Dear design office,

We fit, own and repair artificial arms for a national clinic group. Our wearers borrow them, so every breakdown lands on our own bench. We need a myoelectric right hand in medium adult size, with five driven digits and a powered thumb swing, complete with its forearm socket. We would take 250 a year and want to pay no more than €9,000 for a complete arm.

People carry shopping and luggage. The four closed fingers must hold 90 kg hanging still, and any one finger 32 kg on a 25 mm handle. A grip must hold without using the battery. Each fingertip should press with 5 N, and the thumb with 10 N against the side of the index finger. No free movement should take longer than 1.2 s. The thumb must give way to a knock, and the wearer must be able to turn it with the other hand.

The arm may weigh 1 kg at most. From wrist joint to middle fingertip it may measure 210 mm, and 95 mm across the knuckles without the thumb.

It must use the 50 mm quick-disconnect wrist that we stock, with its 36 mm plug and four-pole contact. Our skin electrodes measure 27 × 18 × 9.5 mm and run on 7.4 V. The first wearer's limb is about 90 mm long below the elbow and 232 mm round at the socket's mouth. From mouth to wrist joint the arm should be about 220 mm long.

Charging is from our 5 V medical supplies (IEC 60601-1, 3.5 × 1.35 mm plug), and nothing may move meanwhile. The hand is worn all day, in rain and at wet work under our sealed glove, but is never dipped.

A technician should change a finger in ten minutes with hand tools.

Kind regards,
Head of workshop

**Design reasoning**

**Carrying governs, not gripping**

1. *Size the knuckle for the shopping bag.* 32 kg is 314 N. On a 25 mm handle it pulls 21 mm from the knuckle axis: 314 × 0.021 = 6.6 N m. The 90 kg, shared evenly, puts only 221 N on each finger. Pressing 5 N with a straight fingertip needs 5 N × 84 mm = 0.42 N m at the knuckle, and about 0.65 N m if the same motor also bends the tip. Holding asks ten times more than moving, so the load must end in a gear that locks.

**Where the motors go**

2. *One motor inside each digit.* Motors in the palm would pull the fingers by cords. On an 8 mm pulley radius the carried load would put 6.6 / 0.008 = 825 N in a cord, and changing a finger would mean re-stringing the hand. With its motor inside, a finger comes off whole.

3. *A worm, not spur gears.* Through a free-running 1600:1 train the load would still put 6.6 / 1600 = 4.1 mN m on a motor that lasts at 1.5, and drain the battery. The worm's lead angle is 4.7°, so a friction of 0.075 or more holds it without a brake.

4. *The worm walks round a fixed sector.* A 10 mm coreless motor with a 64:1 gearhead turns a 1:1 mitre pair, which turns the worm on a 25-tooth sector. At 30,000 rpm the knuckle turns at 112°/s. At an assumed 20 % efficiency:

| Axis | Needs | Lasting | Short peak |
|---|---|---|---|
| Long finger, 5 N | 0.65 N m | 0.48 | 0.98 |
| Little finger, 5 N | 0.56 N m | 0.26 | 0.76 |
| Thumb, 10 N | 0.85 N m | 0.48 | 1.24 |
| Thumb swing | moves the thumb only | 0.53 | 0.93 |

   The motor builds a grip at its peak, is cut off after 0.3 s, and the worm keeps it as long as its friction is high enough.

5. *Gear bronze where the load ends.* A tooth takes 6.6 N m / 8.75 mm = 754 N. The sector is aluminium bronze CuAl11Fe6Ni6, 4 mm wide, with 25° pressure angle and +0.4 shift for thick roots. The worm is hardened steel. Its 4 mm collars press on steel washers at 754 N / 6.8 mm² = 110 MPa. An M2 screw of grade 12.9 and a 2 mm hardened dowel hold the sector. They stand 3.6 mm apart, so the moment alone puts 1.8 kN on each.

**Bending the fingertip without a second motor**

6. *A cord couples the middle joint to the knuckle.* The 42 mm motor fills the first segment, so a second one has no room. A rigid link would pass every knock into the gears. A cord only pulls, so a knock folds the tip further. It runs from the sector over a roller to the tip and bends it 1.09 times as far as the knuckle. A spring opens it again. The cord is a loop round a bobbin and a thimble, so no knot carries load.

7. *Two variants.* The little finger has a motor and housing 8 mm shorter. The thumb has no middle joint; two screws fix its tip.

**A thumb that swings, holds and gives way**

8. *The swing has its own worm behind a friction clutch.* The ratio is 4 × 16 × 28 = 1792:1, and 95° takes 0.95 s. A locked worm alone would break something at a knock. The bronze wheel therefore sits on a greased 7° cone under a 660 N disc spring, set to slip at 1.2 N m. That is about 11 N at the thumb's tip, 106 mm from the axis, and more than the drive's 0.93 N m. Two Hall switches mark 38° for the key grip and 98° for opposition.

**From knuckles to wrist**

9. *A metal chassis under plastic skins.* Milled 7075 carries the load: knuckle bar, palm frame, 2.5 mm wrist plate. Four M3 screws join it to the stocked coupling. The nylon shells have 1.5 mm walls and ribs that pass a push to the frame.

10. *One M3 screw per finger.* Each knuckle block has a tongue in the bar, held by a clamp. The screw stands 4.6 mm behind the bar's front edge and takes about 1.3 kN from the 32 kg load, or 260 MPa on 5.0 mm².

**Forearm and supply**

11. *A fitted inner socket in an outer shell.* Laminating by hand costs skilled hours on every arm. Both pieces are laser-sintered in PA12 to the wearer's measurements. A one-way valve lets the air out, and the hollow swells behind its mouth.

12. *Cells ahead of the limb.* Two 1300 mAh cells in series give 7.4 V and 5 A. All five digits stalled draw 4.4 A. A charging supply turns off the main switch for hand and electrodes.

13. *Leads that survive bending.* Each lead of a digit's motor winds as an open coil round a hub at the knuckle, so 90° of travel only widens the coil. The supply crosses the wrist through the coupling's contacts.

**Making 250 a year**

- Milled 7075: blocks, clamps, brackets, housings (anodised black), chassis and thumb carrier. Bush seats are reamed in one pass to stay in line.
- Turned: worms, spigot, layshaft, bushes, rollers, thimbles and bobbins. Worms are then hardened and polished.
- Hobbed: sectors, swing wheel and transfer gears. The two worm gears are hobbed straight and lapped with a master worm.
- Metal injection moulded: mitre gears. Ten per hand make 2,500 a year, enough for a mould. It parts on the back cone.
- Laser-sintered PA12: shells, covers, caps, tip cores, cell box and socket. A €15,000 injection mould (assumed) would add €60 to each of 250 shells in its first year. Bearing eyes are reamed afterwards.
- Pressed rubber: tip covers, on tapered cores.
- Brass for the swing drive: the transfer box is milled, its lid laser-cut and the shaft sleeve turned.
- Stainless wire: the return springs, wound with a hook at each end.
- FR4: both circuit boards, etched and reflowed.
- Bought: motors, gearheads, coupling, cells, electrodes, valve, seals, switches, pins and screws.

**Assembly and service**

1. Lay worm and washers in the bracket; press in the bushes; add mitre gears and motor.
2. Loop the cord round its bobbin, lay in the sector, screw on the housing and press in the spindle.
3. Wind the leads, snap on the cap, fix the block, then fit tip, cord and spring.
4. Join platform, thumb, frame, swing drive and coupling plug to the wrist plate; add bar and control board.
5. Seat each finger with its screw, plug it in and close the covers.
6. Bond wrist ring, charge socket and arm switch into the outer shell. Glue the foam cord round the inner socket's collar and fit electrodes, valve and cell box. Plug in the leads at the elbow, slide it into the shell, drive four screws with their sealing washers and click the hand into its ring.

To change a finger, remove three back-shell screws, one plug and one finger screw.

**Check against the brief**

| Target | Verdict |
|---|---|
| 32 kg on one finger | Not met with the usual margin. Tooth roots are estimated at 520 to 560 MPa, and the bronze yields at up to 680, which leaves little to spare. At the usual 1.5 times the load they would reach 840 MPa, and the M2 screw 2.7 kN / (2 × 2.07 mm²) = 650 MPa in shear, where it yields at about 630. The sector needs a thicker screw and wider teeth, or coarser ones on a thicker worm that keeps the 4.7°; either may thicken the finger |
| 90 kg in four fingers | To be tested on the hand, with stronger bar screws: 883 N × 28.5 mm turns the knuckle bar about the frame's front edge and puts about 2.2 kN, or 440 MPa, on one M3. At 1.5 times that it passes the 600 MPa at which A4-80 yields, so grade 12.9 is needed. We must still ask you for the coupling's rated pull. Not met at the limb by suction alone: 4,280 mm² × 0.1 MPa is at most 430 N, and the swell's share is unproven. A harness over upper arm and shoulder, anchored to the outer shell, must carry the full 883 N; its weight has to be worked out. The model below still lacks this harness, the stronger sectors and bar screws, the worms' brakes and the thumb's knuckle clutch, and no arm may go out until all of them are in it |
| Grip without battery | Not met reliably. The worm locks from a friction of about 0.075 (tan 4.7° × cos 25°), and fresh grease may lie below that. Each digit's worm needs a spring brake that only its motor releases; room for it has to be found |
| 5 N at fingertips | Met by calculation: 7.6 N long fingers, 6.8 N little finger. The brakes' drag, still to be measured, may take a quarter of that at most |
| 10 N key grip | Met by calculation at the 38° switch position, 14 N, less its brake's drag, which must stay under 4 N. Below about 25° of swing the thumb meets the shell instead |
| 1.2 s | Met by calculation without drag: fingers 0.80 s, thumb swing 0.95 s, or 1.06 s at 6.6 V. At its motor's lasting torque the swing would take 1.3 s, so it has to be timed under the glove |
| Thumb gives way | Partly met. It slips in its swing, at a torque set on a gauge, and the other hand can turn it with about 11 N at its tip; a knock that bends its knuckle meets the locked worm. Drift with wear to be tested. The thumb's sector needs a slipping clutch too, set above its drive's 1.24 N m; its size has to be worked out |
| 1 kg | Estimated 0.89 kg without leads and before the changes this table asks for. Leads and changes together may add 0.11 kg at most; to be weighed with them |
| 210 × 95 mm | Met as drawn: about 188 × 84 mm. Brakes and stronger sectors must fit into the 22 mm of length and 11 mm of width that are left |
| Wrist, electrodes, limb, arm length | Met as drawn: 50 mm coupling with 36 mm plug and four poles; 27 × 18 × 9.5 mm electrodes on 7.4 V; a hollow 91 mm deep and 232 mm round at its mouth, 219 mm from the wrist joint |
| 5 V charging, no movement | Met by the circuit: a 5 V supply in the 3.5 × 1.35 mm socket turns off the main switch, which feeds every motor. To be proved on the built boards |
| Rain and wet work | To be tested. The hand relies on the glove. At the elbow, bare nylon faces would let water in to the cells, so a 2 mm foam rubber cord is pressed to 1.2 mm between the inner socket's brim and the outer shell. The four socket screws have sealing washers |
| Finger in ten minutes | To be timed |
| €9,000 | Not costed; brakes, thumb clutch and harness come on top. Served by one knuckle design for the four fingers, sintered nylon and a sintered socket |

Gear wear, a full day on one charge and the fingertips' return under a glove also need tests. I chose a soft return spring for long life. It holds an open tip with only 3.6 N mm, so a stiff glove may hold the tips back; the glove's resistance has to be measured and the spring made stronger to suit.

design.py (build123d, millimetres) builds the pieces and their assembly, and ends with product, the parts list, where each made piece names the folder of its shop programs. Its other words: bodies: what moves as one, the first standing still; joins: how the copies of a body hold; joints: a tree, each at 0 in the pose drawn; stops: copies that meet at the end of a range; couples: gears, screws, belts and cables; springs: their two ends; cables: drawn only; order: each copy with the way it comes from, and how far; show: about six seconds of the product at work; stands: false if it is held, hung or bolted down; mounted: what a wall, door or bench holds; carries: the load of its use; yearly: how many are made in a year; spec: the ratings, loads, sizes and flows of such a product; drives: what moves each axis; tools: tool points with their payload. Part 1 of 4:

FILE: design.py
"""Myoelectric right hand with five driven digits and a powered thumb rotator, on its forearm socket."""

import functools
import math
from bisect import bisect
from collections import namedtuple
from itertools import accumulate

from build123d import *


# Hand: X from the wrist plate to the fingers, Y toward the thumb, Z out of the back.
# Digit: X along the motor, Y along the spindle, Z toward its back, from the knuckle pivot.
# Carrier: X along the thumb's rotation axis, Y toward the thumb's knuckle.
PX, NX, PY, NY, PZ, NZ = (1, 0, 0), (-1, 0, 0), (0, 1, 0), (0, -1, 0), (0, 0, 1), (0, 0, -1)
SIDES = (1, -1)
PITCH = {1.6: 0.35, 2: 0.4, 2.5: 0.45, 3: 0.5, 6: 0.5, 8: 0.5}  # M6 and M8 are fine threads
# A hole: mouth, direction, diameter, depth, kind (drill, ream, tap, flat, sink), whether it runs out, lead-in chamfer.
Bore = namedtuple("Bore", "at along d depth kind through lead", defaults=("drill", True, 0))


def point(place, *p):
    return tuple((place * Pos(*p)).position)


def way(place, v):
    return tuple(Vector(point(place, *v)) - place.position)


def aimed(at, along, across=None):
    """The place whose Z runs along that way."""
    return Location(Plane(origin=at, x_dir=across, z_dir=along))


# ---- Axes and pose
KNUCKLES = {"index": (98.5, 30, -2), "middle": (101, 7.5, 0), "ring": (96, -13, -1), "little": (91, -31, -3)}
BEND = {"index": 101, "middle": 101, "ring": 101, "little": 101, "thumb": 15}
OPEN, TRAVEL = 15, 90
TENDON_RATIO = 1.09
THUMB_FOOT, THUMB_LEAN = (8.5, 17, -7), 8
SWING, SWING_FROM, SWING_TRAVEL, SWING_KEY = 12, 5, 95, 38  # at the last the thumb closes on the side of the index
THUMB_PIVOT, THUMB_SET = (35.5, 20.5, 0), 95

# ---- Knuckle gearing, 64 x 1 x 25 = 1600:1
WORM_MODULE, WHEEL_TEETH, WORM_PITCH_D, WORM_L, WORM_LEAD = 0.7, 25, 8, 7.4, 2.2  # lead angle 4.7 deg where it meshes, self-locking from a friction of about 0.075
WORM_ANGLE, WHEEL_SHIFT = 25, 0.4  # pressure angle and profile shift of both worm gears: thick roots, which hold a carried load
WHEEL_W, WHEEL_FLAT, BACKLASH = 4, 7.6, 0.04
GEAR_BRONZE, LAP_STOCK = "CuAl11Fe6Ni6 CW308G", 0.04  # of sector and rotator wheel; lapping takes this off a tooth's thickness in the middle of its face
WHEEL_R = WORM_MODULE * (WHEEL_TEETH / 2 + 1 + WHEEL_SHIFT)
WORM_X = -WORM_MODULE * (WHEEL_TEETH / 2 + WHEEL_SHIFT) - WORM_PITCH_D / 2
THRUST_D, THRUST_Z, JOURNAL_SUNK = 4, 4, 0.3  # the worm's two thrust collars; its lower journal ends inside the bush
JOURNAL_D, BUSH_D, BUSH_L, RUN_FIT, PRESS_FIT = 2.5, 4.5, 2.8, 0.03, 0.02
LIMB_IN = THRUST_Z + 0.55  # thrust washer and end play
LIMB_OUT = LIMB_IN + BUSH_L
MITRE_MODULE, MITRE_TEETH, MITRE_MOUNT, MITRE_L, MITRE_HUB = 0.4, 16, 5.5, 3.3, 4.4
SHAFT_D, SHAFT_FLAT = 2, 0.7
MOTOR_Z, MOTOR_D, MOTOR_FACE, MOTOR_L, GEARHEAD_L, NOSE_D, NOSE_L = 15, 10, -5, 42, 17, 8, 2
MOTOR_BOSS, TAG_R = (5, 2), 3.7  # the solder tags stand on the end face, so the housing fits at any angle of the motor
MITRE_SEAT = MOTOR_Z - MITRE_MOUNT
SHORT_HOUSING, SHORT_TIP = 8, 5  # the little finger is shorter by these
SHORTER = {"index": 0, "middle": 0, "ring": 0, "little": SHORT_HOUSING, "thumb": -4}

# ---- Knuckle block, clamp and sector
SPINDLE_D, SPINDLE_L, LUG_R = 3, 14, 3
BLOCK_W, BLOCK_FACE, BLOCK_BACK, BLOCK_FRONT, BLOCK_REAR, BLOCK_EDGE, CHEEK_R = 15, -9.5, -1.8, -1, -24.3, 4, 7.8
TONGUE_W, TONGUE_Z, TONGUE_END, SEAT_END, SEAT_Z, CLAMP_X, CLAMP_SEAT, CLAMP_CORNER = 10, -6.5, -32.5, -34, -3.5, -29, -8.2, 2
WHEEL_SCREW, WHEEL_DOWEL, WHEEL_DOWEL_L = (-3.8, -4.6), (-5.7, -1.5), 10
GUIDE_AT, GUIDE_R, GUIDE_W, GUIDE_LIP, GUIDE_LEAN, GUIDE_ARC = (3.45, 2.3), 2.5, 1.5, 0.15, 18, 125  # the tendon winds onto this round-bottomed groove
GUIDE = Pos(GUIDE_AT[0], 0, GUIDE_AT[1]) * Rot(0, -GUIDE_LEAN, 0)  # X along the tendon's hole, which meets the groove on a tangent
GUIDE_PATH_R, BOBBIN_X = GUIDE_R + GUIDE_W / 2, -3.6
BOBBIN_SEAT, BOBBIN_L, BOBBIN_WAIST, BOBBIN_GROOVE = 3.4, WHEEL_W - 0.2, 1.5, 1.6  # the tendon's loop lies round a bobbin in the sector
BOBBIN_AT = point(GUIDE, BOBBIN_X, 0, GUIDE_PATH_R)[::2]
WHEEL_SCREW_SEAT, THUMB_SCREW_Z = 5, -5.8
SLOT_W, REBATE, STOP_GAP, BOND_FIT = WHEEL_W + 0.05, 2.1, 0.02, 0.02
FINGER_HEADS, THUMB_HEADS = -1, 1  # the side on which the heads of a digit's cross screws lie
BLOCK_HOLES = {s: [
    Bore((WHEEL_SCREW[0], s * BLOCK_W / 2, WHEEL_SCREW[1]), (0, -s, 0), 4, BLOCK_W / 2 - WHEEL_SCREW_SEAT, "flat", False),
    Bore((WHEEL_SCREW[0], s * WHEEL_SCREW_SEAT, WHEEL_SCREW[1]), (0, -s, 0), 2.05, 3),
    Bore((WHEEL_SCREW[0], -s * BLOCK_W / 2, WHEEL_SCREW[1]), (0, s, 0), 2, 5.5, "tap"),
    Bore((WHEEL_DOWEL[0], BLOCK_W / 2 - REBATE, WHEEL_DOWEL[1]), NY, 2 + BOND_FIT, BLOCK_W - 2 * REBATE, "ream")] for s in SIDES}
TONGUE_HOLE = Bore((CLAMP_X, 0, TONGUE_Z), PZ, 3.1, BLOCK_BACK - TONGUE_Z)
THUMB_BLOCK_HOLE = Bore((BLOCK_REAR, 0, THUMB_SCREW_Z), PX, 3, 6.5, "tap", False)
CLAMP_HOLES = [Bore((CLAMP_X, 0, BLOCK_FACE), PZ, 6.2, CLAMP_SEAT - BLOCK_FACE, "flat", False), Bore((CLAMP_X, 0, CLAMP_SEAT), PZ, 3.2, 2)]
SECTOR_HOLES = [
    Bore((0, WHEEL_W / 2, 0), NY, SPINDLE_D + RUN_FIT, WHEEL_W, "ream", True, 0.3),
    Bore((WHEEL_SCREW[0], WHEEL_W / 2, WHEEL_SCREW[1]), NY, 2.05, WHEEL_W),
    Bore((WHEEL_DOWEL[0], WHEEL_W / 2, WHEEL_DOWEL[1]), NY, 2.02, WHEEL_W, "ream"),
    Bore((BOBBIN_AT[0], WHEEL_W / 2, BOBBIN_AT[1]), NY, BOBBIN_SEAT, WHEEL_W)]
TENDON_HOLE = Bore(point(GUIDE, GUIDE_R + GUIDE_LIP, 0, GUIDE_PATH_R), way(GUIDE, NX), GUIDE_W + 0.05, GUIDE_R + GUIDE_LIP - BOBBIN_X, "drill", False)

# ---- Bracket, cap and motor housing
SEAM_X, SEAM_T, BRACKET_W, LIMB_END, WHEEL_ROOM = 3, 0.8, 12.4, -16.3, (-8.9, 9.95)
CAP_R, CAP_WALL, CAP_ARC, CAP_STEP = 7.8, 1.2, 70, 0.7  # behind that arc the crown steps down, where it runs under the hood
FLANGE_R, FLANGE_X, FLANGE_LOW, FLANGE_SCREW = 7.5, 7.5, 3.3, (4.3, 5.6)
WIRE_Y, WIRE_Z, WIRE_X, WIRE_D, GROMMET_D, GROMMET_L = 5.8, 9.3, -5.3, 0.5, 1.4, 6
LUG_Y, COIL_HUB_D, CAP_BOSS_Y = 4.6, 4.2, BRACKET_W / 2 + 0.1  # a hub on each lug carries a lead's coil and centres the cap
COIL_R, COIL_Y = 2.4, (LUG_Y + 0.3, BLOCK_W / 2 - REBATE + 0.3)  # the coil of the open digit; it lies 0.65 inside the cap's wall
# The spindle slides through one lug and the greased sector, and is pressed into the other lug.
EYE_HOLES = [
    Bore((0, BRACKET_W / 2, 0), NY, SPINDLE_D - PRESS_FIT, BRACKET_W, "ream"),
    Bore((0, BRACKET_W / 2, 0), NY, SPINDLE_D + 0.01, BRACKET_W / 2, "ream", False, 0.3),
    Bore((0, -BRACKET_W / 2, 0), PY, SPINDLE_D + 0.1, BRACKET_W / 2 - LUG_Y, "flat", False)]
BRACKET_HOLES = [
    Bore((WORM_X, 0, -LIMB_OUT), PZ, BUSH_D, 2 * LIMB_OUT, "ream", True, 0.3),
    Bore((SEAM_X, 0, MOTOR_Z), NX, MOTOR_D + 0.1, SEAM_X - MOTOR_FACE, "flat", False),
    Bore((MOTOR_FACE, 0, MOTOR_Z), NX, NOSE_D, NOSE_L, "tap"),
    *[Bore((SEAM_X, s * FLANGE_SCREW[0], FLANGE_SCREW[1]), NX, 2, 4.5, "tap", False) for s in SIDES]]
PIP_X, PIP_Z, PIP_D, NOSE_R, NOSE_W = 42.5, 14, 2, 6.5, 11.5
NECK_X, NECK_W, THUMB_NECK_W, EYE_R = -4.1, 9, 8, 3.4  # the nose narrows between the tip's eyes
HOUSING_ROWS = [(6, -7, 7, 7, 22, 2, 15), (22, -6.5, 6.5, 7, 21.5, 2, 15), (36, -6.2, 6.2, 7, 21.1, 2.1, 14.8), (PIP_X + NOSE_R, -6.4, 6.4, 7.3, 20.6, 2.8, 14)]
CHANNEL_D, CHANNEL_Z, TENDON_D, WINDOW_X, FAIRLEAD_R = 4.5, 10.1, 0.7, 5.7, 1.2
ROLLER_AT, ROLLER_D, ROLLER_L, EAR_R, EAR_W = (-9, -7), 2.6, 4, 1.8, 6.4  # from the middle joint
SPRING_PIN, TENDON_PIN, TENDON_PIN_D, TIP_SCREWS = (3.6, 3), (3.4, -3.4), 1.5, ((12.6, -1.9), (17.3, -2.1))
TIP_FAIRLEAD, TENDON_SLOT, SPRING_TIP_PIN = (7, -1.4), 1.8, (19, 1.5)
THIMBLE_D, THIMBLE_BORE, THIMBLE_L = 2.8, 2.05, TENDON_SLOT - 0.1  # the tendon's loop lies on this smooth sleeve, off the screw's thread
LOOP_R = (THIMBLE_D + TENDON_D) / 2
SPRING_D, SPRING_WIRE, SPRING_COILS, SPRING_FREE, SMALL_PIN_D = 3.2, 0.35, 28, 14, 1  # lengths are inside the hooks: 16.5 open, 23.5 closed
SPRING_TENSION = 0.6  # N, wound in; at 0.2 N/mm it pulls 1.1 N open and 2.5 N closed, and holds the open tip with 3.6 N mm, 5 times its weight

# ---- Tips, from the middle joint
TIP_W, CHEEK_DISC, CHEEK_LOW, COVER_X, TIP_SCREW_SEAT, TIP_SCREW_D, TIP_SCREW_L = 14.6, 6, 4.7, 9.5, 3.4, 2, 7
TIP_HUB_ROWS = [(-7, -7.3, 7.3, -7.4, 7.4, (4.4, 5)), (2, -7.3, 7.3, -7, 6.9, (4.4, 5)), (6, -6.9, 6.9, -5.9, 6.2, 3.4), (COVER_X, -6.1, 6.1, -5.2, 5.6, 2.6)]
TIP_ROWS = [TIP_HUB_ROWS[-1], (15, -5.5, 5.5, -4.9, 5.3, 2.5), (27, -5.3, 5.3, -6, 4.6, 2.4)]
PHALANX_AT, PHALANX_BEND, PHALANX_L, PHALANX_D, PAD_SLANT = (23, -0.6), 20, 15.5, 9.4, 24
THUMB_HUB_ROWS = [(-14, -7, 7, -8.6, 7.4, (5, 3)), (1, -7.3, 7.3, -8.1, 7, (5, 3.2)), (6, -6.9, 6.9, -7.9, 6, 3), (COVER_X, -6.4, 6.4, -7.8, 5, 2.8)]
THUMB_ROWS = [THUMB_HUB_ROWS[-1], (16, -5.7, 5.7, -7.8, 3.4, 2.6), (23, -5.2, 5.2, -8, 2, 2.5), (28.5, -5, 5, -7.7, 1.6, 2.5), (38, -4.8, 4.8, -6.6, 1.8, 2.4, -1.4)]
NAIL_X, THUMB_NAIL_X, NAIL_DEEP, THUMB_SLOT = 8.5, 29.5, 0.7, (3, 2.6)
THUMB_TIP_SCREWS, THUMB_TONGUE, THUMB_JOINT_SCREWS, THUMB_JOINT_SEAT, TIP_HEAD_ROOM = ((12.5, -2), (17.2, -2.2)), 10, (1.5, -3.3), 5.4, 3.7

# ---- Shell and palm cover: x, y0, y1, z0, z1
SKIN_ROWS = [(2.5, -28, 26.5, -22, 21.3), (10, -31, 27.5, -22, 21.4), (29, -37.5, 32, -18.5, 22.8), (44, -41, 36, -15.5, 23.6), (59, -42.8, 39, -13, 24),
             (74, -42.8, 40.6, -12, 23.6), (88, -41, 39.5, -12, 21), (100, -39, 38, -12, 16), (112.5, -38, 37, -12, 13.5)]
SKIN_MID, SKIN_FULL, SKIN_WALL, SEAM_GAP = -2, 2.8, 1.5, 0.3
HOOD_R, HOOD_REACH, HOOD_BLEND, HOOD_SINK, HOOD_CORNER = 10, 10, 2.5, 170, 4.5
ULNAR_EDGE = [(0, -11), (46, -9), (56, -6.2), (92, -5), (101, 0), (115, 0)]
PALM_SEAM = [(0, -22.4), (14, -22.4), (56.7, -37.5)]  # the back shell wraps round the heel of the hand as far as this line
RADIAL_EDGE = [(0, 10), (17, 10), (24, 8.3), (52, 8.3), (66, -5), (99, -5), (108.5, 1), (115, 1)]
SHELL_SCREWS = [(8.5, 0, 17.5, 19.3), (67.5, 24, 6, 19), (62, -27.5, 6, 19)]  # x, y, foot of the boss, seat of the head
SHELL_POSTS, SHELL_RIB = [(10, 9, 17.5), (19.3, -17.5, 14), (64.5, -3.5, 14), (59, -36, 6), (66.5, 34, 6)], (45, 19.4)  # they bear a push on the back
PALM_SCREW, PALM_EDGE, PALM_RIBS, TAB_SUNK = (31.5, -0.8, -14, -16.3), 1.7, (31, 52.7), 0.5
SWITCH_AT, SWITCH_SIZE, SWITCH_TRAVEL, SLIDER_SIZE, SWITCH_RECESS = (14.5, -13.5, -11.7), (8.6, 4.4, 4.5), 2, (4.4, 3.8, 3), (12, 8)

# ---- Wrist and chassis
PLATE_D, PLATE_T, PLATFORM_R, PLATFORM_TOP = 45, 2.5, 14, 8.5
PLUG_D, PLUG_L, PLUG_NECK, PLUG_PILOT, PLUG_SEAT, PLUG_FLUTES, RING_D, RING_RIM, RING_END = 36, 20, 3, 16, -8.1, 24, 46, 50, -24  # prosthetic quick-disconnect wrist, 50 mm size
WRIST_SCREWS = [(14 * math.cos(math.radians(a)), 14 * math.sin(math.radians(a))) for a in (60, 120, 240, 300)]
FRAME_DOWEL, PLATFORM_DOWEL, PLATFORM_SCREW, HOOD_SCREW, HOOD_SEAT = (3.2, 15), (12, -16.5), (1, -17), (25.3, -13.5), 6.9
WEB_Z, WEB_TOP, BAR_TOP, BAR_REAR, BAR_SCREWS = 12, 14, 6, 64.5, [(65.3, -18), (69.5, -2.8), (69, 12.3)]
RAIL_Y, RIB_Y, RIB_X, RIB_Z, BRIDGE_Z, FOOT_Y, FOOT_Z, PAD_X = (-12.6, -9.8), (-2.1, 0.5), 28.5, -4.5, -8.2, -3.8, -15.3, 61
RAIL_END = (37, 45)
BOARD_AT, BOARD_SIZE, BOARD_CORNER, BOARD_HOLES = (42, -3.5, 15.3), (40, 37, 1), 1.5, [(-17, -15.5), (7, 15.5)]
BOARD_POSTS = [(17.8, -16.3), (17.8, 0), (17.8, 16.3), (-17.8, 16.3)]  # they bear the push on the sockets
# Sockets on the board: x, y, the way the lead leaves (degrees), poles
SOCKETS = {"little": (16.6, -13.5, 0, 2), "ring": (16.6, -4.5, 0, 2), "middle": (16.6, 4.5, 0, 2), "index": (16.6, 13.5, 0, 2), "thumb": (0.3, 15.1, 90, 2),
           "sensors": (-8.2, 15.1, 90, 5), "rotator": (-16.6, 10.5, 180, 2), "supply": (-16.6, 3.3, 180, 4), "electrodes": (-16.6, -3.8, 180, 3), "switch": (-16.6, -9.7, 180, 2)}

# ---- Thumb rotator, 4 x 16 x 28 = 1792:1
SWING_MODULE, SWING_TEETH, SWING_WORM_D, SWING_WORM_L, SWING_LEAD, SWING_WHEEL = 0.5, 28, 5.6, 6.6, 1.57, (1, 4)
SPUR_MODULE, PINION_TEETH, GEAR_TEETH, SPUR_SHIFT, SPUR_W, SPUR_BACKLASH, BOX_LEAN = 0.3, 14, 28, 0.3, 1.8, 0.04, 12
GEAR_SEAT, GEAR_FLAT = 2.5, 1.05  # a transfer gear slides on by hand as far as its shaft's flat runs, and is bonded
SPUR_CENTRES = SPUR_MODULE * (PINION_TEETH + GEAR_TEETH) / 2
THUMB_AXIS = Pos(THUMB_FOOT) * Rot(0, -THUMB_LEAN, 0)
SWING_WORM = THUMB_AXIS * Pos(sum(SWING_WHEEL) / 2, 0, SWING_MODULE * (SWING_TEETH / 2 + WHEEL_SHIFT) + SWING_WORM_D / 2)
DRIVE_X, DRIVE_Y, DRIVE_Z = SWING_WORM.position
TRAIN = [(DRIVE_X + k * SPUR_CENTRES * math.cos(math.radians(BOX_LEAN)), DRIVE_Z + k * SPUR_CENTRES * math.sin(math.radians(BOX_LEAN))) for k in range(3)]
BEARING_SIZE, BEARING_IN, BARREL_R, BARREL_Y = (3, 8, 3), 4.8, 5.6, (8.2, 26.5)  # two bronze bushes take the worm's thrust on their faces
SLEEVE_Y, SLEEVE_L, SLEEVE_D, SLEEVE_TURN, TANG_W, TANG_L = 0.8, 8, 6, 225, 1.5, 3.1  # the sleeve floats on two crossed tangs and takes up 0.3 of offset
SLEEVE_SLOT = (TANG_W + 0.05, TANG_L + 0.2)
GEARHEAD_Y, BOX_Y, BOX_WALL, BOX_DEEP, LID_T, BOX_R, SWING_MOTOR_L = 0.4, -12.8, 2, 6.4, 1.2, 5.8, 24
LID_Y = BOX_Y - BOX_DEEP
STAGE_Y = (BOX_Y - BOX_WALL - 0.2, BOX_Y - BOX_WALL - 0.5 - SPUR_W)
BOX_SCREW, BOX_DOWELS = (-16, -5.8), [(-16, -2), (-16, -9.6)]
LID_SCREWS, LID_DOWELS = [(TRAIN[2][0] + 4.7, TRAIN[2][1] + 1), (12.2, -3.6)], [(TRAIN[2][0] + 3.3, TRAIN[2][1] - 3.3), (16, -2.8)]
SPIGOT_D, CLUTCH_D, COLLAR_D, SPIGOT_ENDS, PIVOT_FLOOR, NUT_AT, HUB_AT, HUB_SCREW = 4, 6, 10, (-4.7, 16.5), -0.7, 4.85, 8.4, 13.5
# The disc spring seats the wheel on a greased cone, and the nut is set on a torque gauge until it slips at 1.2 N m, over the drive's 0.93:
#   that takes 620 N at a friction of 0.05 and 310 N at 0.10, of the spring's 660 N
CONE_ANGLE, CONE_L, THREAD_END, HUB_SEAT = 7, 3.3, 4.6, 3.8
DISC_D, DISC_BORE, DISC_T, DISC_FREE = 12.5, 6.2, 0.7, 1  # DIN 2093 A 12.5
FORK_W, FORK_FROM, FORK_END = 3, 10.5, 19  # the hub is a fork, which its screw draws shut on the spigot's two flats
STOP_AT, STOP_DEEP, STOP_BOSS = (6, -73), 2.5, (63.6, -7.5, -2.8)  # the pin that ends the thumb's swing
CARRIER_TOP, CARRIER_ARM, CARRIER_R, CARRIER_BACK, HUB_R, SPIGOT_BUSH_D = 54, 50, 8.8, -8.5, 4.2, 8
GUARD, GUARD_Z = [(25, -5), (30.5, -5), (30.5, 19), (26, 21.5), (19, 18), (15, 13), (15, 5)], (-10, -8.6)
GUARD_HOLES = [(20.5, 13.5), (26.5, 16.5), (19.5, 7), (26.5, 10), (26, 3.5)]
GUARD_ROOT = (-0.5, -5.5)
WING, WING_OUT, COVER_BACK, COVER_SCREW = [(9, -2), (9, 14), (26, 23), (31.5, 21.5), (33, 6), (38, -2), (44, -2), (46.5, 2.5), (49.5, 2.5), (49.5, -3)], 11.6, 23, 31
CREASE, HOOD_BAND, HOOD_TAPER = ((10, 13), (31, 6)), 4.5, 14  # a wing's ridge: y and z at its foot, x and y at its tip
MAGNET_AT, THUMB_WIRE, WIRE_NOTCH = (6.2, 81), (36, 5.2), 3.2
THUMB_BLOCK = Pos(THUMB_PIVOT) * Rot(0, 0, THUMB_SET) * Rot(-90, 0, 0)

# ---- Forearm socket
SOCKET_ROWS = [(-218, -42.3, 54.3, -39.8, 46, 2), (-190, -41.3, 53.3, -39, 44.6, 2), (-155, -38, 51.6, -37.8, 41, 2), (-120, -34, 46, -35, 37, 2),
               (-80, -29.5, 39, -31, 32, 2), (-45, -27.2, 33.5, -28, 28.5, 2), (-22, -26.7, 29, -27, 27, 2), (-4, -26.3, 26.3, -26.3, 26.3, 2)]
SOCKET_WALL, SOCKET_PAD, BRIM_T = 2.5, 4.5, 2.8  # the wall is thicker round its screws
SEAL_ROOM, SCREW_SEAL = 1.2, (7.2, 4.1, 1)  # a 2 mm foam cord is pressed to this between brim and shell; a sealing washer lies under each socket screw
# The inner socket's outside. Its hollow has a girth of 232 at the mouth and swells behind it, so that the skin seals there
LINER_ROWS = [(-221, -34.5, 46.5, -35.4, 41.6, 2), (-208, -35, 47, -36.2, 42.2, 2), (-180, -30, 42, -35, 40, 2), (-128, -27, 40, -31.5, 34.5, 2)]
LINER_END = (26, "dome")
CELL_SIZE, CELL_X, TRAY_X, TRAY_T, TRAY_TAB, TRAY_BOSS = (70, 35, 6), -85.5, (-129.5, -120), 3, 30, 5.5
TRAY, TRAY_WALL, CELL_PLAY, CELL_PAD, LEAD_WINDOW = Pos(0, 3.5, 0), 2, 1, (60, 30, 1.5), (-14, -1)  # the tray is a closed box, in the middle of the shell
TRAY_L, TRAY_W, TRAY_TOP = *(size + CELL_PLAY + 2 * TRAY_WALL for size in CELL_SIZE[:2]), TRAY_T / 2 + 2 * CELL_SIZE[2] + CELL_PLAY
CELL_SCREWS, PRONG_W, PRONG_END, REST_X = [(-108, 21), (-108, -21), (-47, 3)], 5, -40, (-47, -37)  # two prongs carry its front end in rests of the shell
CELL_Z = [TRAY_T / 2 + (k + 0.5) * CELL_SIZE[2] for k in range(2)]
PACK_BOARD = Pos(-97, 0, -TRAY_T / 2 - TRAY_BOSS) * Rot(180, 0, 0)  # the battery board hangs under the tray
PACK_SIZE, PACK_HOLES = (44, 36, 1.6), [(x, s * 14.5) for x in (-18.5, 7) for s in SIDES]
PACK_SOCKETS = {"cells": (17.6, 7.5, 0, 6), "wrist": (17.6, -9.5, 0, 4), "charge": (-1.5, -14.6, -90, 2), "panel": (-1.5, 14.6, 90, 5),
                "open": (-10.5, -14.6, -90, 3), "close": (-10.5, 14.6, 90, 3)}
ELECTRODE_SIZE, ELECTRODE_MID, ELECTRODE_GAP, ELECTRODE_LEAN = (27, 18, 9.5), (-180, 6, 2.5), 64, 7  # they stand 1.5 into the hollow and press on the skin
ELECTRODES = [Pos(ELECTRODE_MID) * Rot(-90 * s, 0, 0) * Pos(0, 0, ELECTRODE_GAP / 2) * Rot(0, ELECTRODE_LEAN, 0) for s in SIDES]
VALVE_AT, VALVE_D, VALVE_L, DUCT_X, FINGER_HOLE = (-126.5, 6, -28.5), 12, 9.5, -131.5, 16  # the duct lets the air out at the very end of the hollow
VALVE_SEAT, VALVE_FLANGE, VALVE_SUNK = Pos(VALVE_AT) * Rot(0, -6, 0), 17, 1.2  # it slopes, so that sliding the inner socket home squeezes its gasket on the shell
GASKET_SIZE, GASKET_ROOM = (26, 18, 3), 2
LINER_SCREW_X, LINER_SCREW_ANGLES = (-143, -133), (-48, -132)  # two pairs on the palm side, in blind holes that keep the socket airtight
CHARGE_X, CHARGE_ANGLE, BUTTON_ANGLE, BUTTON_TRAVEL = -38, -90, -126, 1  # charge socket and arm switch lie on the palm side, behind the wrist ring
AXIS_HEIGHT = 43.2
HAND = Pos(0, 0, AXIS_HEIGHT) * Rot(0, 0, -90) * Rot(90, 0, 0)

PLATE_HOLES = [
    Bore((0, 0, 0), PX, PLUG_PILOT, PLATE_T, "ream", True, 0.3),
    *[Bore((0, y, z), PX, 3.2, PLATE_T) for y, z in (*WRIST_SCREWS, PLATFORM_SCREW)],
    Bore((0, *PLATFORM_SCREW), PX, 6.8, 0, "sink"),
    Bore((0, *BOX_SCREW), PX, 2.2, PLATE_T),
    Bore((0, *BOX_SCREW), PX, 4.6, 0, "sink"),
    *[Bore((0, y, z), PX, 2 + BOND_FIT, PLATE_T, "ream") for y, z in (FRAME_DOWEL, PLATFORM_DOWEL, *BOX_DOWELS)]]
FRAME_HOLES = [
    *[Bore((PLATE_T, y, z), PX, 3, 7 if z > 0 else 7.5, "tap", z < 0) for y, z in WRIST_SCREWS[:3]],
    Bore((PLATE_T, *FRAME_DOWEL), PX, 2.02, 4, "ream", False, 0.3),
    Bore((*SHELL_SCREWS[0][:3],), NZ, 2.5, 8.5, "tap"),
    Bore(PALM_SCREW[:3], PZ, 3, 7, "tap", False),
    *[Bore((BOARD_AT[0] + x, BOARD_AT[1] + y, BOARD_AT[2]), NZ, 2, BOARD_AT[2] - WEB_Z, "tap") for x, y in BOARD_HOLES],
    *[Bore((x, y, WEB_TOP), NZ, 6, WEB_TOP - BAR_TOP - 4.5, "flat", False) for x, y in BAR_SCREWS],
    *[Bore((x, y, BAR_TOP + 4.5), NZ, 3.2, 4.5) for x, y in BAR_SCREWS]]
BAR_HOLES = [
    *[Bore((x + CLAMP_X, y, z + BLOCK_BACK), PZ, 3, BAR_TOP - z - BLOCK_BACK, "tap") for x, y, z in KNUCKLES.values()],
    *[Bore((x, y, BAR_TOP), NZ, 3, 6.3, "tap", False) for x, y in BAR_SCREWS],
    *[Bore((x, y, BAR_TOP), NZ, 2.5, 4.5, "tap", False) for x, y, *_ in SHELL_SCREWS[1:]]]
STOP_PIN = THUMB_AXIS * Rot(STOP_AT[1], 0, 0) * Pos(0, STOP_AT[0], 0)
PIVOT_LAND, PIN_HOLE_L = 5, 13.5  # the pivot pin is pressed into this land, behind which its hole is wider; the stop pin is bonded
PIVOT_MOUTH = point(THUMB_AXIS, CARRIER_TOP + PIN_HOLE_L, 0, 0), way(THUMB_AXIS, NX)
PIN_HOLES = [Bore(*PIVOT_MOUTH, JOURNAL_D - PRESS_FIT, PIN_HOLE_L, "ream"), Bore(*PIVOT_MOUTH, JOURNAL_D + 0.05, PIN_HOLE_L - PIVOT_LAND, "drill", False),
             Bore(point(STOP_PIN, CARRIER_TOP, 0, 0), way(STOP_PIN, PX), JOURNAL_D + BOND_FIT, PIN_HOLE_L, "ream")]
PLATFORM_HOLES = [
    *[Bore((PLATE_T, y, z), PX, 3, PLATFORM_TOP - PLATE_T, "tap") for y, z in (WRIST_SCREWS[3], PLATFORM_SCREW)],
    Bore((PLATE_T, *PLATFORM_DOWEL), PX, 2.02, PLATFORM_TOP - PLATE_T, "ream", True, 0.3),
    Bore((PLATE_T, *HOOD_SCREW), PX, 4.6, HOOD_SEAT - PLATE_T, "flat", False),
    Bore((HOOD_SEAT, *HOOD_SCREW), PX, 2.4, PLATFORM_TOP - HOOD_SEAT),
    Bore((DRIVE_X, BARREL_Y[1], DRIVE_Z), NY, 6.8, BARREL_Y[1] - BARREL_Y[0]),
    Bore((DRIVE_X, BARREL_Y[1], DRIVE_Z), NY, BEARING_SIZE[1], BARREL_Y[1] - DRIVE_Y + BEARING_IN + BEARING_SIZE[2], "seat", False, 0.3)]
PIVOT_SEAT = Bore(point(THUMB_AXIS, PIVOT_FLOOR, 0, 0), way(THUMB_AXIS, NX), SPIGOT_BUSH_D - PRESS_FIT, 6.2, "ream", True, 0.3)
WHEEL_POCKET = Bore(point(THUMB_AXIS, PIVOT_FLOOR + 9, 0, 0), way(THUMB_AXIS, NX), 16, 9, "flat", False)
BOX_HOLES = [
    *[Bore((x, BOX_Y - BOX_WALL, z), PY, 6, BOX_WALL, "tap") for x, z in TRAIN[::2]],
    Bore((TRAIN[1][0], BOX_Y - BOX_WALL, TRAIN[1][1]), PY, SHAFT_D, BOX_WALL, "ream"),
    *[Bore((x, LID_Y, z), PY, 1.6, 3.5, "tap", False) for x, z in LID_SCREWS],
    *[Bore((x, LID_Y, z), PY, 2 + BOND_FIT, 3, "ream", False) for x, z in LID_DOWELS],
    Bore((PLATE_T, *BOX_SCREW), PX, 2, 4.5, "tap"),
    *[Bore((PLATE_T, y, z), PX, 2.02, 2.2, "ream", False) for y, z in BOX_DOWELS]]
LID_HOLES = [Bore((TRAIN[1][0], LID_Y, TRAIN[1][1]), NY, SHAFT_D, LID_T, "ream"), *[Bore((x, LID_Y, z), NY, 2.02, LID_T, "ream") for x, z in LID_DOWELS],
             *[Bore((x, LID_Y, z), NY, 1.8, LID_T) for x, z in LID_SCREWS]]
THUMB_SCREW_SEAT = BLOCK_REAR - 4.5
CARRIER_HOLES = [
    Bore((HUB_AT, 0, 0), PX, SPIGOT_D, FORK_FROM + 0.2 - HUB_AT, "ream", False, 0.3),
    Bore((CARRIER_TOP, 0, 0), NX, BUSH_D, CARRIER_TOP - CARRIER_ARM, "ream", False, 0.3),
    Bore(point(Rot(MAGNET_AT[1], 0, 0), CARRIER_TOP, MAGNET_AT[0], 0), NX, 2.1, 1, "flat", False),
    Bore((HUB_SCREW, 0, -HUB_R), PZ, 4, HUB_R - HUB_SEAT, "flat", False),
    Bore((HUB_SCREW, 0, -HUB_SEAT), PZ, 2.05, HUB_SEAT, "drill", False),
    Bore((HUB_SCREW, 0, HUB_R), NZ, 2, HUB_R - FORK_W / 2, "tap"),
    Bore((COVER_SCREW, CARRIER_BACK, 0), PY, 2, 6, "tap"),
    *[Bore((x, y, GUARD_Z[0]), PZ, 4.5, GUARD_Z[1] - GUARD_Z[0]) for x, y in GUARD_HOLES]]
THUMB_SCREW_HOLES = [Bore(point(THUMB_BLOCK, THUMB_SCREW_SEAT - 2.8, 0, THUMB_SCREW_Z), way(THUMB_BLOCK, PX), 6.2, 2.8, "flat", False),
                     Bore(point(THUMB_BLOCK, THUMB_SCREW_SEAT, 0, THUMB_SCREW_Z), way(THUMB_BLOCK, PX), 3.2, 4.5)]


# ---------------------------------------------------------------- Lofted bodies
def section(x, y0, y1, z0, z1, n, mid, slope, side):
    """The outline across X at x: y0 to y1 wide at height mid, z0 to z1 high. n: 2 an ellipse, 3 full, 6 nearly square; (above, below) if they differ. Both halves lean in from mid by slope, the draft."""
    y, half, edges = (y0 + y1) / 2, (y1 - y0) / 2, []
    for high, power in zip((z1 - mid, z0 - mid), n if isinstance(n, tuple) else (n, n)):
        if abs(high) < 1e-6:
            edges.append(Edge.make_line((x, y1, mid), (x, y0, mid)))
            continue
        lean = min(slope * abs(high), 0.6 * half)
        turns = [k * math.pi / 400 for k in range(401)]
        rise = [abs(math.sin(t)) ** (2 / power) if 0 < k < 400 else 0 for k, t in enumerate(turns)]
        fine = [Vector(x, y + (half - lean * r) * math.copysign(abs(math.cos(t)) ** (2 / power), math.cos(t)), mid + high * r) for t, r in zip(turns, rise)]
        run = [0, *accumulate((b - a).length for a, b in zip(fine, fine[1:]))]
        spots = [(bisect(run, s := run[-1] * k / 12) - 1, s) for k in range(1, 12)]
        points = [fine[0], *(fine[i] + (fine[i + 1] - fine[i]) * ((s - run[i]) / (run[i + 1] - run[i])) for i, s in spots), fine[-1]]
        ways = [Vector(0, -lean, way * high).normalized() * (run[-1] / 12) for way in (1, -1)]
        edges.append(Edge.make_spline(points, ways, parameters=list(range(13)), scale=False))
    return Wire([edges[side < 0], Edge.make_line((x, y0, mid), (x, y1, mid))] if side else edges)


def rounded(s, depth, how):
    """Rows that close the end s over depth: a "dome", a barrel about "y" or "z" (which narrows at its tip, for draft), or "flat" with an edge of that radius."""
    x, y0, y1, z0, z1, n, mid = s
    y, out = (y0 + y1) / 2, []
    for f in (0.12, 0.2, 0.3, 0.4, 0.5, 0.6, 0.7, 0.8, 0.87, 0.93, 0.97, 0.99, 1):
        fy, fz = {"dome": (f, f), "y": (1, f), "z": (f, 1 - (1 - f) ** 4 * 1.3), "flat": (1, 1)}[how]
        edge = abs(depth) * (1 - f) * (how == "flat")
        out.append((x + depth * (1 - math.sqrt(1 - f * f)), y + (y0 - y) * fy + edge, y + (y1 - y) * fy - edge, mid + (z0 - mid) * fz + edge, mid + (z1 - mid) * fz - edge, n, mid))
    return out


def even(rows):
    """Rows at even steps, on curves that pass through the given ones and never overshoot them: a loft through uneven sections bulges."""
    flat = [(*r[:5], *(r[5] if isinstance(r[5], tuple) else (r[5], r[5])), r[6]) for r in rows]
    steps = [math.hypot(b[0] - a[0], max(abs(v - u) for u, v in zip(a[1:5], b[1:5]))) for a, b in zip(flat, flat[1:])]
    rates = [[(v - u) / h for u, v in zip(a, b)] for a, b, h in zip(flat, flat[1:], steps)]
    slopes = [rates[0], *([2 * p * q / (p + q) if p * q > 0 else 0 for p, q in zip(a, b)] for a, b in zip(rates, rates[1:])), rates[-1]]
    out, count = [], min(max(round(sum(steps) / 15), 20), 40)
    for i in range(count):
        s, k = i * sum(steps) / (count - 1), 0
        while k < len(steps) - 1 and s > steps[k]:
            s, k = s - steps[k], k + 1
        t, h = s / steps[k], steps[k]
        r = [(1 + 2 * t) * (1 - t) ** 2 * a + t * (1 - t) ** 2 * h * p + t * t * (3 - 2 * t) * b + t * t * (t - 1) * h * q for a, b, p, q in zip(flat[k], flat[k + 1], slopes[k], slopes[k + 1])]
        out.append((*r[:5], (r[5], r[6]), r[7]))
    return out


def laid(rows, wall, start, end, past):
    rows = [(*r[:5], r[5] if len(r) > 5 else 2.5, r[6] if len(r) > 6 else (r[3] + r[4]) / 2) for r in rows]
    if wall:
        slope = lambda k, i: (rows[min(k + 1, len(rows) - 1)][i] - rows[max(k - 1, 0)][i]) / (rows[min(k + 1, len(rows) - 1)][0] - rows[max(k - 1, 0)][0])
        rows = [(r[0], *(r[i] + wall * math.hypot(1, slope(k, i)) * (1 if i % 2 else -1) for i in range(1, 5)), *r[5:]) for k, r in enumerate(rows)]
    for way, how in ((1, start), (-1, end)):
        first, rest = (rows[0], rows[1:]) if way > 0 else (rows[-1], rows[-2::-1])
        first = (first[0] + way * (wall if how else -past * bool(wall)), *first[1:])
        rows = ((rounded(first, way * max(how[0] - wall, 1), how[1]) if how else [first]) + rest)[::way]
    return even(rows)


def body(rows, wall=0.0, start=None, end=None, side=0, past=1.0, draft=0.0, at=Plane.XY):
    """A smooth solid along X through rows (x, y0, y1, z0, z1, n, mid); n and mid may be left off; mid = z0 (a flat bottom) is for solid bodies with square or dome ends only.
    start, end: (depth, "dome", "y", "z" or "flat") closes that end inside the first or last x, round or with an edge radius, and the next row lies further in than depth; None cuts it square and leaves it open.
    With wall: the room inside, which runs past an open end. side: 1 or -1 gives only what lies above or below mid; a room then reaches 1 past it, so that a half shell is the one less the other. at: where X, Y and Z lie."""
    rows = [(*r[:6], r[6] - side * bool(wall)) for r in laid(rows, wall, start, end, past)]
    near = [(rows[max(k - 1, 0)], rows[min(k + 1, len(rows) - 1)]) for k in range(len(rows))]
    steep = [min(math.hypot(1, max(abs(b[1] - a[1]), abs(b[2] - a[2])) / (b[0] - a[0])), 4) for a, b in near]
    return Solid.make_loft([at * section(*r, math.tan(math.radians(draft)) * s, side) for r, s in zip(rows, steep)])


# ---------------------------------------------------------------- Common features
CUT, KEEP = Mode.SUBTRACT, Mode.INTERSECT


def side_plane(y):
    """A sketch plane for X and Z at that y; extrusions from it run toward -Y."""
    return Plane.XZ.offset(-y)


def slab(x0, x1, y0, y1, z0, z1, mode=Mode.ADD):
    add(Solid.make_box(abs(x1 - x0), abs(y1 - y0), abs(z1 - z0), Plane((min(x0, x1), min(y0, y1), min(z0, z1)))), mode=mode)


def rod(at, along, d, length, mode=Mode.ADD):
    add(Solid.make_cylinder(d / 2, length, Plane(origin=at, z_dir=along)), mode=mode)


def pilot_of(hole):
    """Diameter and depth of the drill that goes before a tap or reamer."""
    if hole.kind == "tap":
        return round(hole.d - PITCH[hole.d], 2), hole.depth + 1.6 * PITCH[hole.d]
    return round(hole.d - (0.5 if hole.d > 13 else 0.2), 1), hole.depth + 0.6


def bores(*holes):
    for hole in holes:
        mouth = Plane(origin=hole.at, z_dir=hole.along)
        if hole.lead or hole.kind == "sink":
            add(Solid.make_cone(hole.d / 2 + hole.lead, 0.3, hole.d / 2 + hole.lead - 0.3, mouth), mode=CUT)
        if hole.kind == "sink":
            continue
        rod(mouth.offset(-0.02).origin, hole.along, hole.d, hole.depth + 0.02, CUT)
        if not hole.through and hole.kind in ("tap", "ream"):
            rod(hole.at, hole.along, *pilot_of(hole), CUT)


def turned(*profile):
    """A solid turned about Z from (radius, z) corners."""
    with BuildPart() as piece:
        with BuildSketch(Plane.XZ):
            Polygon(*profile, align=None)
        revolve(axis=Axis.Z)
    return piece.part


def tooth_gap(module, teeth, shift=0.0, backlash=0.0, pressure_angle=20):
    """One involute tooth gap, lying on +X."""
    pitch, angle = module * teeth / 2, math.radians(pressure_angle)
    base, root, top = pitch * math.cos(angle), pitch + (shift - 1.25) * module, pitch + (shift + 1.12) * module

    def flank(r, side):
        roll = math.acos(min(base / r, 1))
        half = (math.pi / 2 - 2 * shift * math.tan(angle) + backlash / module) / teeth + math.tan(roll) - roll - math.tan(angle) + angle
        return Vector(r * math.cos(half), side * r * math.sin(half))

    low = max(base, root)
    edges = [Edge.make_three_point_arc(flank(low, s), flank((low + top) / 2, s), flank(top, s)) for s in SIDES]
    edges += [Edge.make_line(flank(root, s), flank(low, s)) for s in SIDES if low > root]
    edges += [Edge.make_line(flank(root, 1), flank(root, -1)), Edge.make_three_point_arc(flank(top, 1), (top, 0), flank(top, -1))]
    return Face(Wire(edges))


def hobbed_gaps(module, teeth, z0, z1, shift=0.0, backlash=0.0, helix=0.0, pressure_angle=20):
    """All tooth gaps of a wheel about Z; half way up, one lies on +X."""
    gap, high = Pos(0, 0, z0) * tooth_gap(module, teeth, shift, backlash, pressure_angle), z1 - z0
    twist = math.degrees(high * math.tan(math.radians(helix)) / (module * teeth / 2))
    if helix:
        one = Solid.make_loft([(Pos(0, 0, k * high) * Rot(0, 0, (k - 0.5) * twist) * gap).outer_wire() for k in (0, 1)], True)
    else:
        one = Solid.extrude(gap, (0, 0, high))
    return [Rot(0, 0, 360 * k / teeth) * one for k in range(teeth)]


def lead_angle(module, pitch_d, shift):
    """A worm's lead angle where it touches the wheel's pitch circle."""
    return math.degrees(math.atan(module / (pitch_d + 2 * shift * module)))


def worm_groove(module, pitch_d, lead, length):
    """The turns of a right-hand worm's groove about Z; at z = 0 it lies on +X."""
    r, slope = pitch_d / 2, math.tan(math.radians(WORM_ANGLE))
    corners = [(r + h, 0, s * (lead / 4 + h * slope)) for h, s in ((-1.2 * module, 1), (1.2 * module, 1), (1.2 * module, -1), (-1.2 * module, -1))]
    turn = Solid.sweep(Face(Wire.make_polygon(corners)), Wire([Edge.make_helix(lead, lead, r)]), is_frenet=True)
    count = math.ceil(length / 2 / lead + 0.45)
    return [Pos(0, 0, k * lead) * turn for k in range(-count, count)]


def shortened(rows, by, beyond):
    return [(r[0] - by * (r[0] > beyond), *r[1:]) for r in rows]


# ---------------------------------------------------------------- Knuckle
def palm_section(x0, x1):
    """The rounded palm side that block and clamp share."""
    with BuildPart() as bar:
        with BuildSketch(Plane.YZ.offset(x0)) as outline:
            with Locations((0, BLOCK_FACE)):
                Rectangle(BLOCK_W, 12, align=(Align.CENTER, Align.MIN))
            fillet(outline.vertices().group_by(Axis.Y)[0], BLOCK_EDGE)
        extrude(amount=x1 - x0)
    return bar.part


def bent(angle, x, z):
    """Where a point of the digit lies in its block, at that bend of the knuckle."""
    return point(Rot(0, angle, 0), x, 0, z)[::2]


def ramp(x):
    """The height of the block's ramp, on which the bracket stops when the digit is open."""
    return -(LIMB_OUT + STOP_GAP) / math.cos(math.radians(OPEN)) - x * math.tan(math.radians(OPEN))

def knuckle_block(heads):
    with BuildPart() as block:
        with BuildSketch(side_plane(BLOCK_W / 2)) as profile:
            Circle(CHEEK_R)
            with Locations((BLOCK_FRONT, 0.4)):
                Rectangle(CHEEK_R, CHEEK_R, align=Align.MAX, mode=KEEP)
            Polygon((BLOCK_REAR, BLOCK_FACE), (-13, BLOCK_FACE), (BLOCK_FRONT, -WHEEL_FLAT), *[(x, ramp(x)) for x in (BLOCK_FRONT, BLOCK_REAR)], align=None)
            with Locations((BLOCK_REAR, BLOCK_BACK)):
                Rectangle(8, 2, align=Align.MIN, mode=CUT)
            Circle(LUG_R + 0.3, mode=CUT)
            fillet(profile.vertices().sort_by_distance((-4.4, ramp(-4.4), 0))[0], 1.6)  # round throat under the cheeks
        extrude(amount=BLOCK_W)
        add(palm_section(BLOCK_REAR, CHEEK_R), mode=KEEP)
        with BuildSketch(Plane.XY.offset(BLOCK_FACE)):  # its front corners are as round as the clamp's rear ones
            with Locations((BLOCK_FRONT, 0)):
                RectangleRounded(-2 * BLOCK_REAR, BLOCK_W, CLAMP_CORNER, align=(Align.MAX, Align.CENTER))
        extrude(amount=12, mode=KEEP)
        slab(-11, CHEEK_R, -SLOT_W / 2, SLOT_W / 2, BLOCK_FACE, 1, CUT)
        for s in SIDES:  # a motor lead is bonded in each rebate, clear of the cap
            with BuildSketch(side_plane(s * BLOCK_W / 2)) as rebate:
                Polygon(*[(x, ramp(x) - 0.9) for x in (BLOCK_REAR, -6.5)], (-6.5, -2.9), (BLOCK_FRONT, -2.9), (BLOCK_FRONT, 1), (BLOCK_REAR, 1), align=None)
                fillet(rebate.vertices().sort_by(Axis.Y)[0], 1.6)
            extrude(amount=s * REBATE, mode=CUT)
        bores(*BLOCK_HOLES[heads])
    return block.part


def make_knuckle_block():
    with BuildPart() as block:
        add(knuckle_block(FINGER_HEADS))
        with BuildSketch(Plane.XY.offset(TONGUE_Z)) as tongue:
            with Locations((BLOCK_REAR, 0)):
                Rectangle(BLOCK_REAR - TONGUE_END, TONGUE_W - 0.1, align=(Align.MAX, Align.CENTER))
            fillet(tongue.vertices().group_by(Axis.X)[0], 2)
        extrude(amount=BLOCK_BACK - TONGUE_Z)
        bores(TONGUE_HOLE)
    return block.part


def make_thumb_block():
    with BuildPart() as block:
        add(knuckle_block(THUMB_HEADS))
        bores(THUMB_BLOCK_HOLE)
    return block.part


def make_block_clamp():
    with BuildPart() as clamp:
        add(palm_section(SEAT_END, BLOCK_REAR - 0.1))
        with BuildSketch(Plane.XY.offset(BLOCK_FACE)) as plan:
            with Locations((SEAT_END, 0)):
                Rectangle(12, BLOCK_W, align=(Align.MIN, Align.CENTER))
            fillet(plan.vertices().group_by(Axis.X)[0], CLAMP_CORNER)
        extrude(amount=SEAT_Z - 0.2 - BLOCK_FACE, mode=KEEP)
        with BuildSketch(Plane.XY.offset(TONGUE_Z)):
            with Locations((TONGUE_END - 0.2, 0)):
                RectangleRounded(12, TONGUE_W + 0.1, 1.6, align=(Align.MIN, Align.CENTER))
            with Locations((BLOCK_REAR, 0)):
                Polygon((0, -6.2), (0, 6.2), (-1.6, 4.6), (-1.6, -4.6), align=None)  # lead-in
        extrude(amount=4, mode=CUT)
        bores(*CLAMP_HOLES)
    return clamp.part


def sector_blank():
    toe = [bent(OPEN + TRAVEL, x, FLANGE_LOW - STOP_GAP) for x in (FLANGE_X - 0.5, WINDOW_X - 0.5)]  # the closed digit's flange stops on it
    nose, to_toe = GUIDE_R + GUIDE_LIP, Vector(toe[1]) - Vector(GUIDE_AT)
    flank = Vector(GUIDE_AT) + to_toe.normalized().rotate(Axis.Z, math.degrees(math.acos(nose / to_toe.length))) * nose
    with BuildPart() as sector:
        with BuildSketch(side_plane(WHEEL_W / 2)) as outline:
            Polygon(*toe, flank, *[point(GUIDE, nose, 0, z)[::2] for z in (0, 8)], (-10, 10), (-10, toe[0][1]), align=None)
            with Locations(GUIDE_AT):
                Circle(nose)
            Circle(WHEEL_R, mode=KEEP)
        extrude(amount=WHEEL_W)
        bores(*SECTOR_HOLES)
    return sector.part


def tendon_groove():
    with BuildPart() as groove:
        with BuildSketch(Plane.YZ):
            with Locations((0, GUIDE_PATH_R + 1)):
                SlotCenterToCenter(2, GUIDE_W, rotation=90)
        revolve(axis=Axis.Y, revolution_arc=GUIDE_ARC)
        split(bisect_by=Plane.XY.offset(GUIDE_PATH_R + 0.1), keep=Keep.BOTTOM)
    return GUIDE * groove.part


def make_worm_sector():
    with BuildPart() as sector:
        add(sector_blank())
        # hobbed straight across, then lapped with a worm until it bears on the middle half of its face, in place of a hobbed throat
        gaps = hobbed_gaps(WORM_MODULE, WHEEL_TEETH, -WHEEL_W / 2, WHEEL_W / 2, WHEEL_SHIFT, BACKLASH, lead_angle(WORM_MODULE, WORM_PITCH_D, WHEEL_SHIFT), WORM_ANGLE)
        add([aimed((0, 0, 0), PY, PZ) * gap for gap in gaps], mode=CUT)
        bores(TENDON_HOLE)
        add(tendon_groove(), mode=CUT)
    return sector.part


BOBBIN_R = BOBBIN_SEAT / 2 - 0.05
BOBBIN_HALF = [(BOBBIN_WAIST / 2, BOBBIN_GROOVE / 2), (BOBBIN_R, BOBBIN_GROOVE / 2), (BOBBIN_R, BOBBIN_L / 2 - 0.3), (BOBBIN_R - 0.1, BOBBIN_L / 2)]
BOBBIN_PROFILE = [*[(r, -z) for r, z in BOBBIN_HALF[::-1]], *BOBBIN_HALF]


def make_tendon_bobbin():
    return shaft(BOBBIN_PROFILE)


def knuckle_outline(radius, low, drop=0.0):
    """The section of cap, seam and flange: round over the motor, straight down to low."""
    with BuildSketch() as outline:
        with Locations((0, MOTOR_Z - drop)):
            Circle(radius)
            Rectangle(2 * radius, MOTOR_Z - drop - low, align=(Align.CENTER, Align.MAX))
        if low:
            fillet(outline.vertices().group_by(Axis.Y)[0], 2.2)
    return outline.sketch


def make_worm_bracket():
    half, back, plate = BRACKET_W / 2, MOTOR_FACE - NOSE_L, SEAM_X - SEAM_T
    with BuildPart() as bracket:
        with BuildSketch(side_plane(half)):
            Polygon((LIMB_END, -LIMB_OUT), (-CHEEK_R - 0.4, -LIMB_OUT), (-CHEEK_R - 0.4, 0), (SEAM_X, 0), (SEAM_X, MOTOR_Z), (back, MOTOR_Z), (back, LIMB_OUT), (LIMB_END, LIMB_OUT), align=None)
            Circle(LUG_R)
        extrude(amount=BRACKET_W)
        with BuildSketch(Plane.XY.offset(-LIMB_OUT)):  # the limbs narrow inside the cap
            for s in SIDES:
                Polygon(*[(LIMB_END, s * (half - 1)), (LIMB_END + 2, s * half), (LIMB_END, s * half)][::s], align=None)
        extrude(amount=2 * LIMB_OUT, mode=CUT)
        rod((back, 0, MOTOR_Z), PX, MOTOR_D + 0.1, NOSE_L)
        with BuildSketch(Plane.YZ.offset(plate)):  # its edge is the bright seam
            add(knuckle_outline(CAP_R, FLANGE_LOW))
        extrude(amount=SEAM_T)
        with BuildSketch(Plane.YZ.offset(WORM_X + 5.2)):  # worm pocket between the limbs
            RectangleRounded(10.4, 2 * LIMB_IN, 1.1)
        extrude(amount=-9, mode=CUT)
        slab(WHEEL_ROOM[0], SEAM_X, -WHEEL_W / 2 - 0.1, WHEEL_W / 2 + 0.1, -LIMB_OUT, WHEEL_ROOM[1], CUT)
        slab(MOTOR_FACE, SEAM_X, -WHEEL_W / 2 - 0.1, WHEEL_W / 2 + 0.1, 0, MOTOR_Z, CUT)
        for s in SIDES:  # a groove for each motor lead, open through the seam, and room for its coil
            floor = s * (WIRE_Y - GROMMET_D / 2)
            slab(WIRE_X - 1.1, SEAM_X, floor, s * CAP_R, WIRE_Z - 1.4, WIRE_Z + 1.1, CUT)
            slab(WIRE_X - 1.1, WIRE_X + 1.4, floor, s * half, 0, WIRE_Z, CUT)
            slab(WIRE_X - 1.1, SEAM_X, s * LUG_Y, s * half, -LUG_R, FLANGE_LOW + 0.4, CUT)
            rod((0, s * LUG_Y, 0), (0, s, 0), COIL_HUB_D, half - LUG_Y)
        bores(*EYE_HOLES, *BRACKET_HOLES)
        slab(LIMB_END, WORM_X, -JOURNAL_D / 2 - 0.05, JOURNAL_D / 2 + 0.05, -LIMB_OUT, LIMB_OUT, CUT)  # the journals go in here
    return bracket.part


WORM_R = WORM_PITCH_D / 2 + WORM_MODULE
BUSH_BORE = JOURNAL_D + RUN_FIT  # the play is in the bore, since the bush also runs on a stock dowel
JOURNAL_R = JOURNAL_D / 2
WORM_TOP = MITRE_SEAT + MITRE_L - 0.2
WORM_FOOT = JOURNAL_SUNK - LIMB_OUT
WORM_HALF = [(WORM_R, WORM_L / 2 - 0.8), (WORM_R - 0.8, WORM_L / 2), (THRUST_D / 2 + 0.3, WORM_L / 2), (THRUST_D / 2, THRUST_Z), (JOURNAL_R, THRUST_Z)]
WORM_PROFILE = [(JOURNAL_R - 0.3, WORM_FOOT), (JOURNAL_R, WORM_FOOT + 0.3), *[(r, -z) for r, z in WORM_HALF[::-1]], *WORM_HALF,
                (JOURNAL_R, MITRE_SEAT), (SHAFT_D / 2, MITRE_SEAT), (SHAFT_D / 2, WORM_TOP - 0.3), (SHAFT_D / 2 - 0.3, WORM_TOP)]


def shaft(profile):
    return turned((0, profile[0][1]), *profile, (0, profile[-1][1]))


def make_worm():
    with BuildPart() as worm:
        add(shaft(WORM_PROFILE), rotation=(0, 0, 45))
        for turn in worm_groove(WORM_MODULE, WORM_PITCH_D, WORM_LEAD, WORM_L):
            add(turn, mode=CUT)
        slab(SHAFT_FLAT, 2, -2, 2, MITRE_SEAT, WORM_TOP, CUT)
    return worm.part


BUSH_PROFILE = [(BUSH_D / 2 - 0.15, 0), (BUSH_D / 2 + 0.015, 0.4), (BUSH_D / 2 + 0.015, BUSH_L)]


def make_bush():
    return turned((BUSH_BORE / 2, 0), *BUSH_PROFILE, (BUSH_BORE / 2, BUSH_L))


MITRE_R = MITRE_MODULE * MITRE_TEETH / 2
MITRE_HEEL = MITRE_MOUNT - 2 * MITRE_R  # the back cone is z = radius + this
MITRE_BACK_R = MITRE_R - 1.4 * MITRE_MODULE


def make_mitre_gear():
    rise = MITRE_MODULE / math.sqrt(2)
    crown = (MITRE_R + rise, MITRE_MOUNT - MITRE_R + rise)
    heel = Plane(origin=(0, 0, MITRE_HEEL), x_dir=(1, 0, 1), z_dir=(-1, 0, 1)) * tooth_gap(MITRE_MODULE, MITRE_TEETH * math.sqrt(2), 0, 0.05).outer_wire()
    gap = Solid.make_loft([heel.scale(f, about=(0, 0, MITRE_MOUNT)) for f in (1.1, 0.55)], True)
    with BuildPart() as gear:
        add(shaft([(MITRE_HUB / 2 - 0.05, 0), (MITRE_HUB / 2, MITRE_BACK_R + MITRE_HEEL), (MITRE_BACK_R, MITRE_BACK_R + MITRE_HEEL), crown,
                   (crown[0] * (MITRE_MOUNT - MITRE_L) / (MITRE_MOUNT - crown[1]), MITRE_L)]))
        add([Rot(0, 0, 360 * (k + 0.5) / MITRE_TEETH) * gap for k in range(MITRE_TEETH)], mode=CUT)
        with BuildSketch():  # bore with a flat
            Circle(SHAFT_D / 2 + 0.025)
            with Locations((SHAFT_FLAT + 0.025, 0)):
                Rectangle(1, SHAFT_D, align=(Align.MIN, Align.CENTER), mode=CUT)
        extrude(amount=MITRE_L, mode=CUT)
    return gear.part


def gearmotor(short):
    rear = MOTOR_FACE + MOTOR_L - short - MOTOR_BOSS[1]
    with BuildPart() as case:
        rod((MOTOR_FACE, 0, MOTOR_Z), PX, MOTOR_D, GEARHEAD_L)
        rod((MOTOR_FACE, 0, MOTOR_Z), PX, MOTOR_D - 0.1, rear - MOTOR_FACE)
        rod((rear, 0, MOTOR_Z), PX, *MOTOR_BOSS)
        rod((MOTOR_FACE, 0, MOTOR_Z), NX, NOSE_D, NOSE_L)
        rod((MOTOR_FACE - NOSE_L, 0, MOTOR_Z), PX, SHAFT_D + 0.04, 6, CUT)
        for s in SIDES:  # solder tags
            slab(rear, rear + MOTOR_BOSS[1] - 0.2, s * (TAG_R - 0.4), s * (TAG_R + 0.4), MOTOR_Z - 0.2, MOTOR_Z + 0.2)
    return case.part


def make_gearmotor():
    return gearmotor(0)


def make_short_gearmotor():
    return gearmotor(SHORT_HOUSING)


def make_gearmotor_shaft():
    with BuildPart() as output:
        rod((0, 0, -6.4), PZ, SHAFT_D, 6.4 + MITRE_L - 0.2)
        chamfer(output.edges().sort_by(Axis.Z)[-1], 0.2)
        slab(SHAFT_FLAT, 2, -2, 2, 0, MITRE_L, CUT)
    return output.part


def cap_body(radius, step_at):
    with BuildPart() as cap:
        for drop, arc in ((0, step_at), (CAP_STEP, 150)):
            with BuildSketch(Plane.YZ):
                add(knuckle_outline(radius, 0, drop))
            revolve(axis=Axis((0, 0, 0), NY), revolution_arc=arc)
        with BuildSketch(Plane.YZ):
            add(knuckle_outline(radius, 0))
        extrude(amount=SEAM_X - SEAM_T)
    return cap.part


CAP_HOLES = [Bore((0, s * CAP_R, 0), (0, -s, 0), SPINDLE_D, CAP_R - CAP_BOSS_Y, "ream") for s in SIDES]
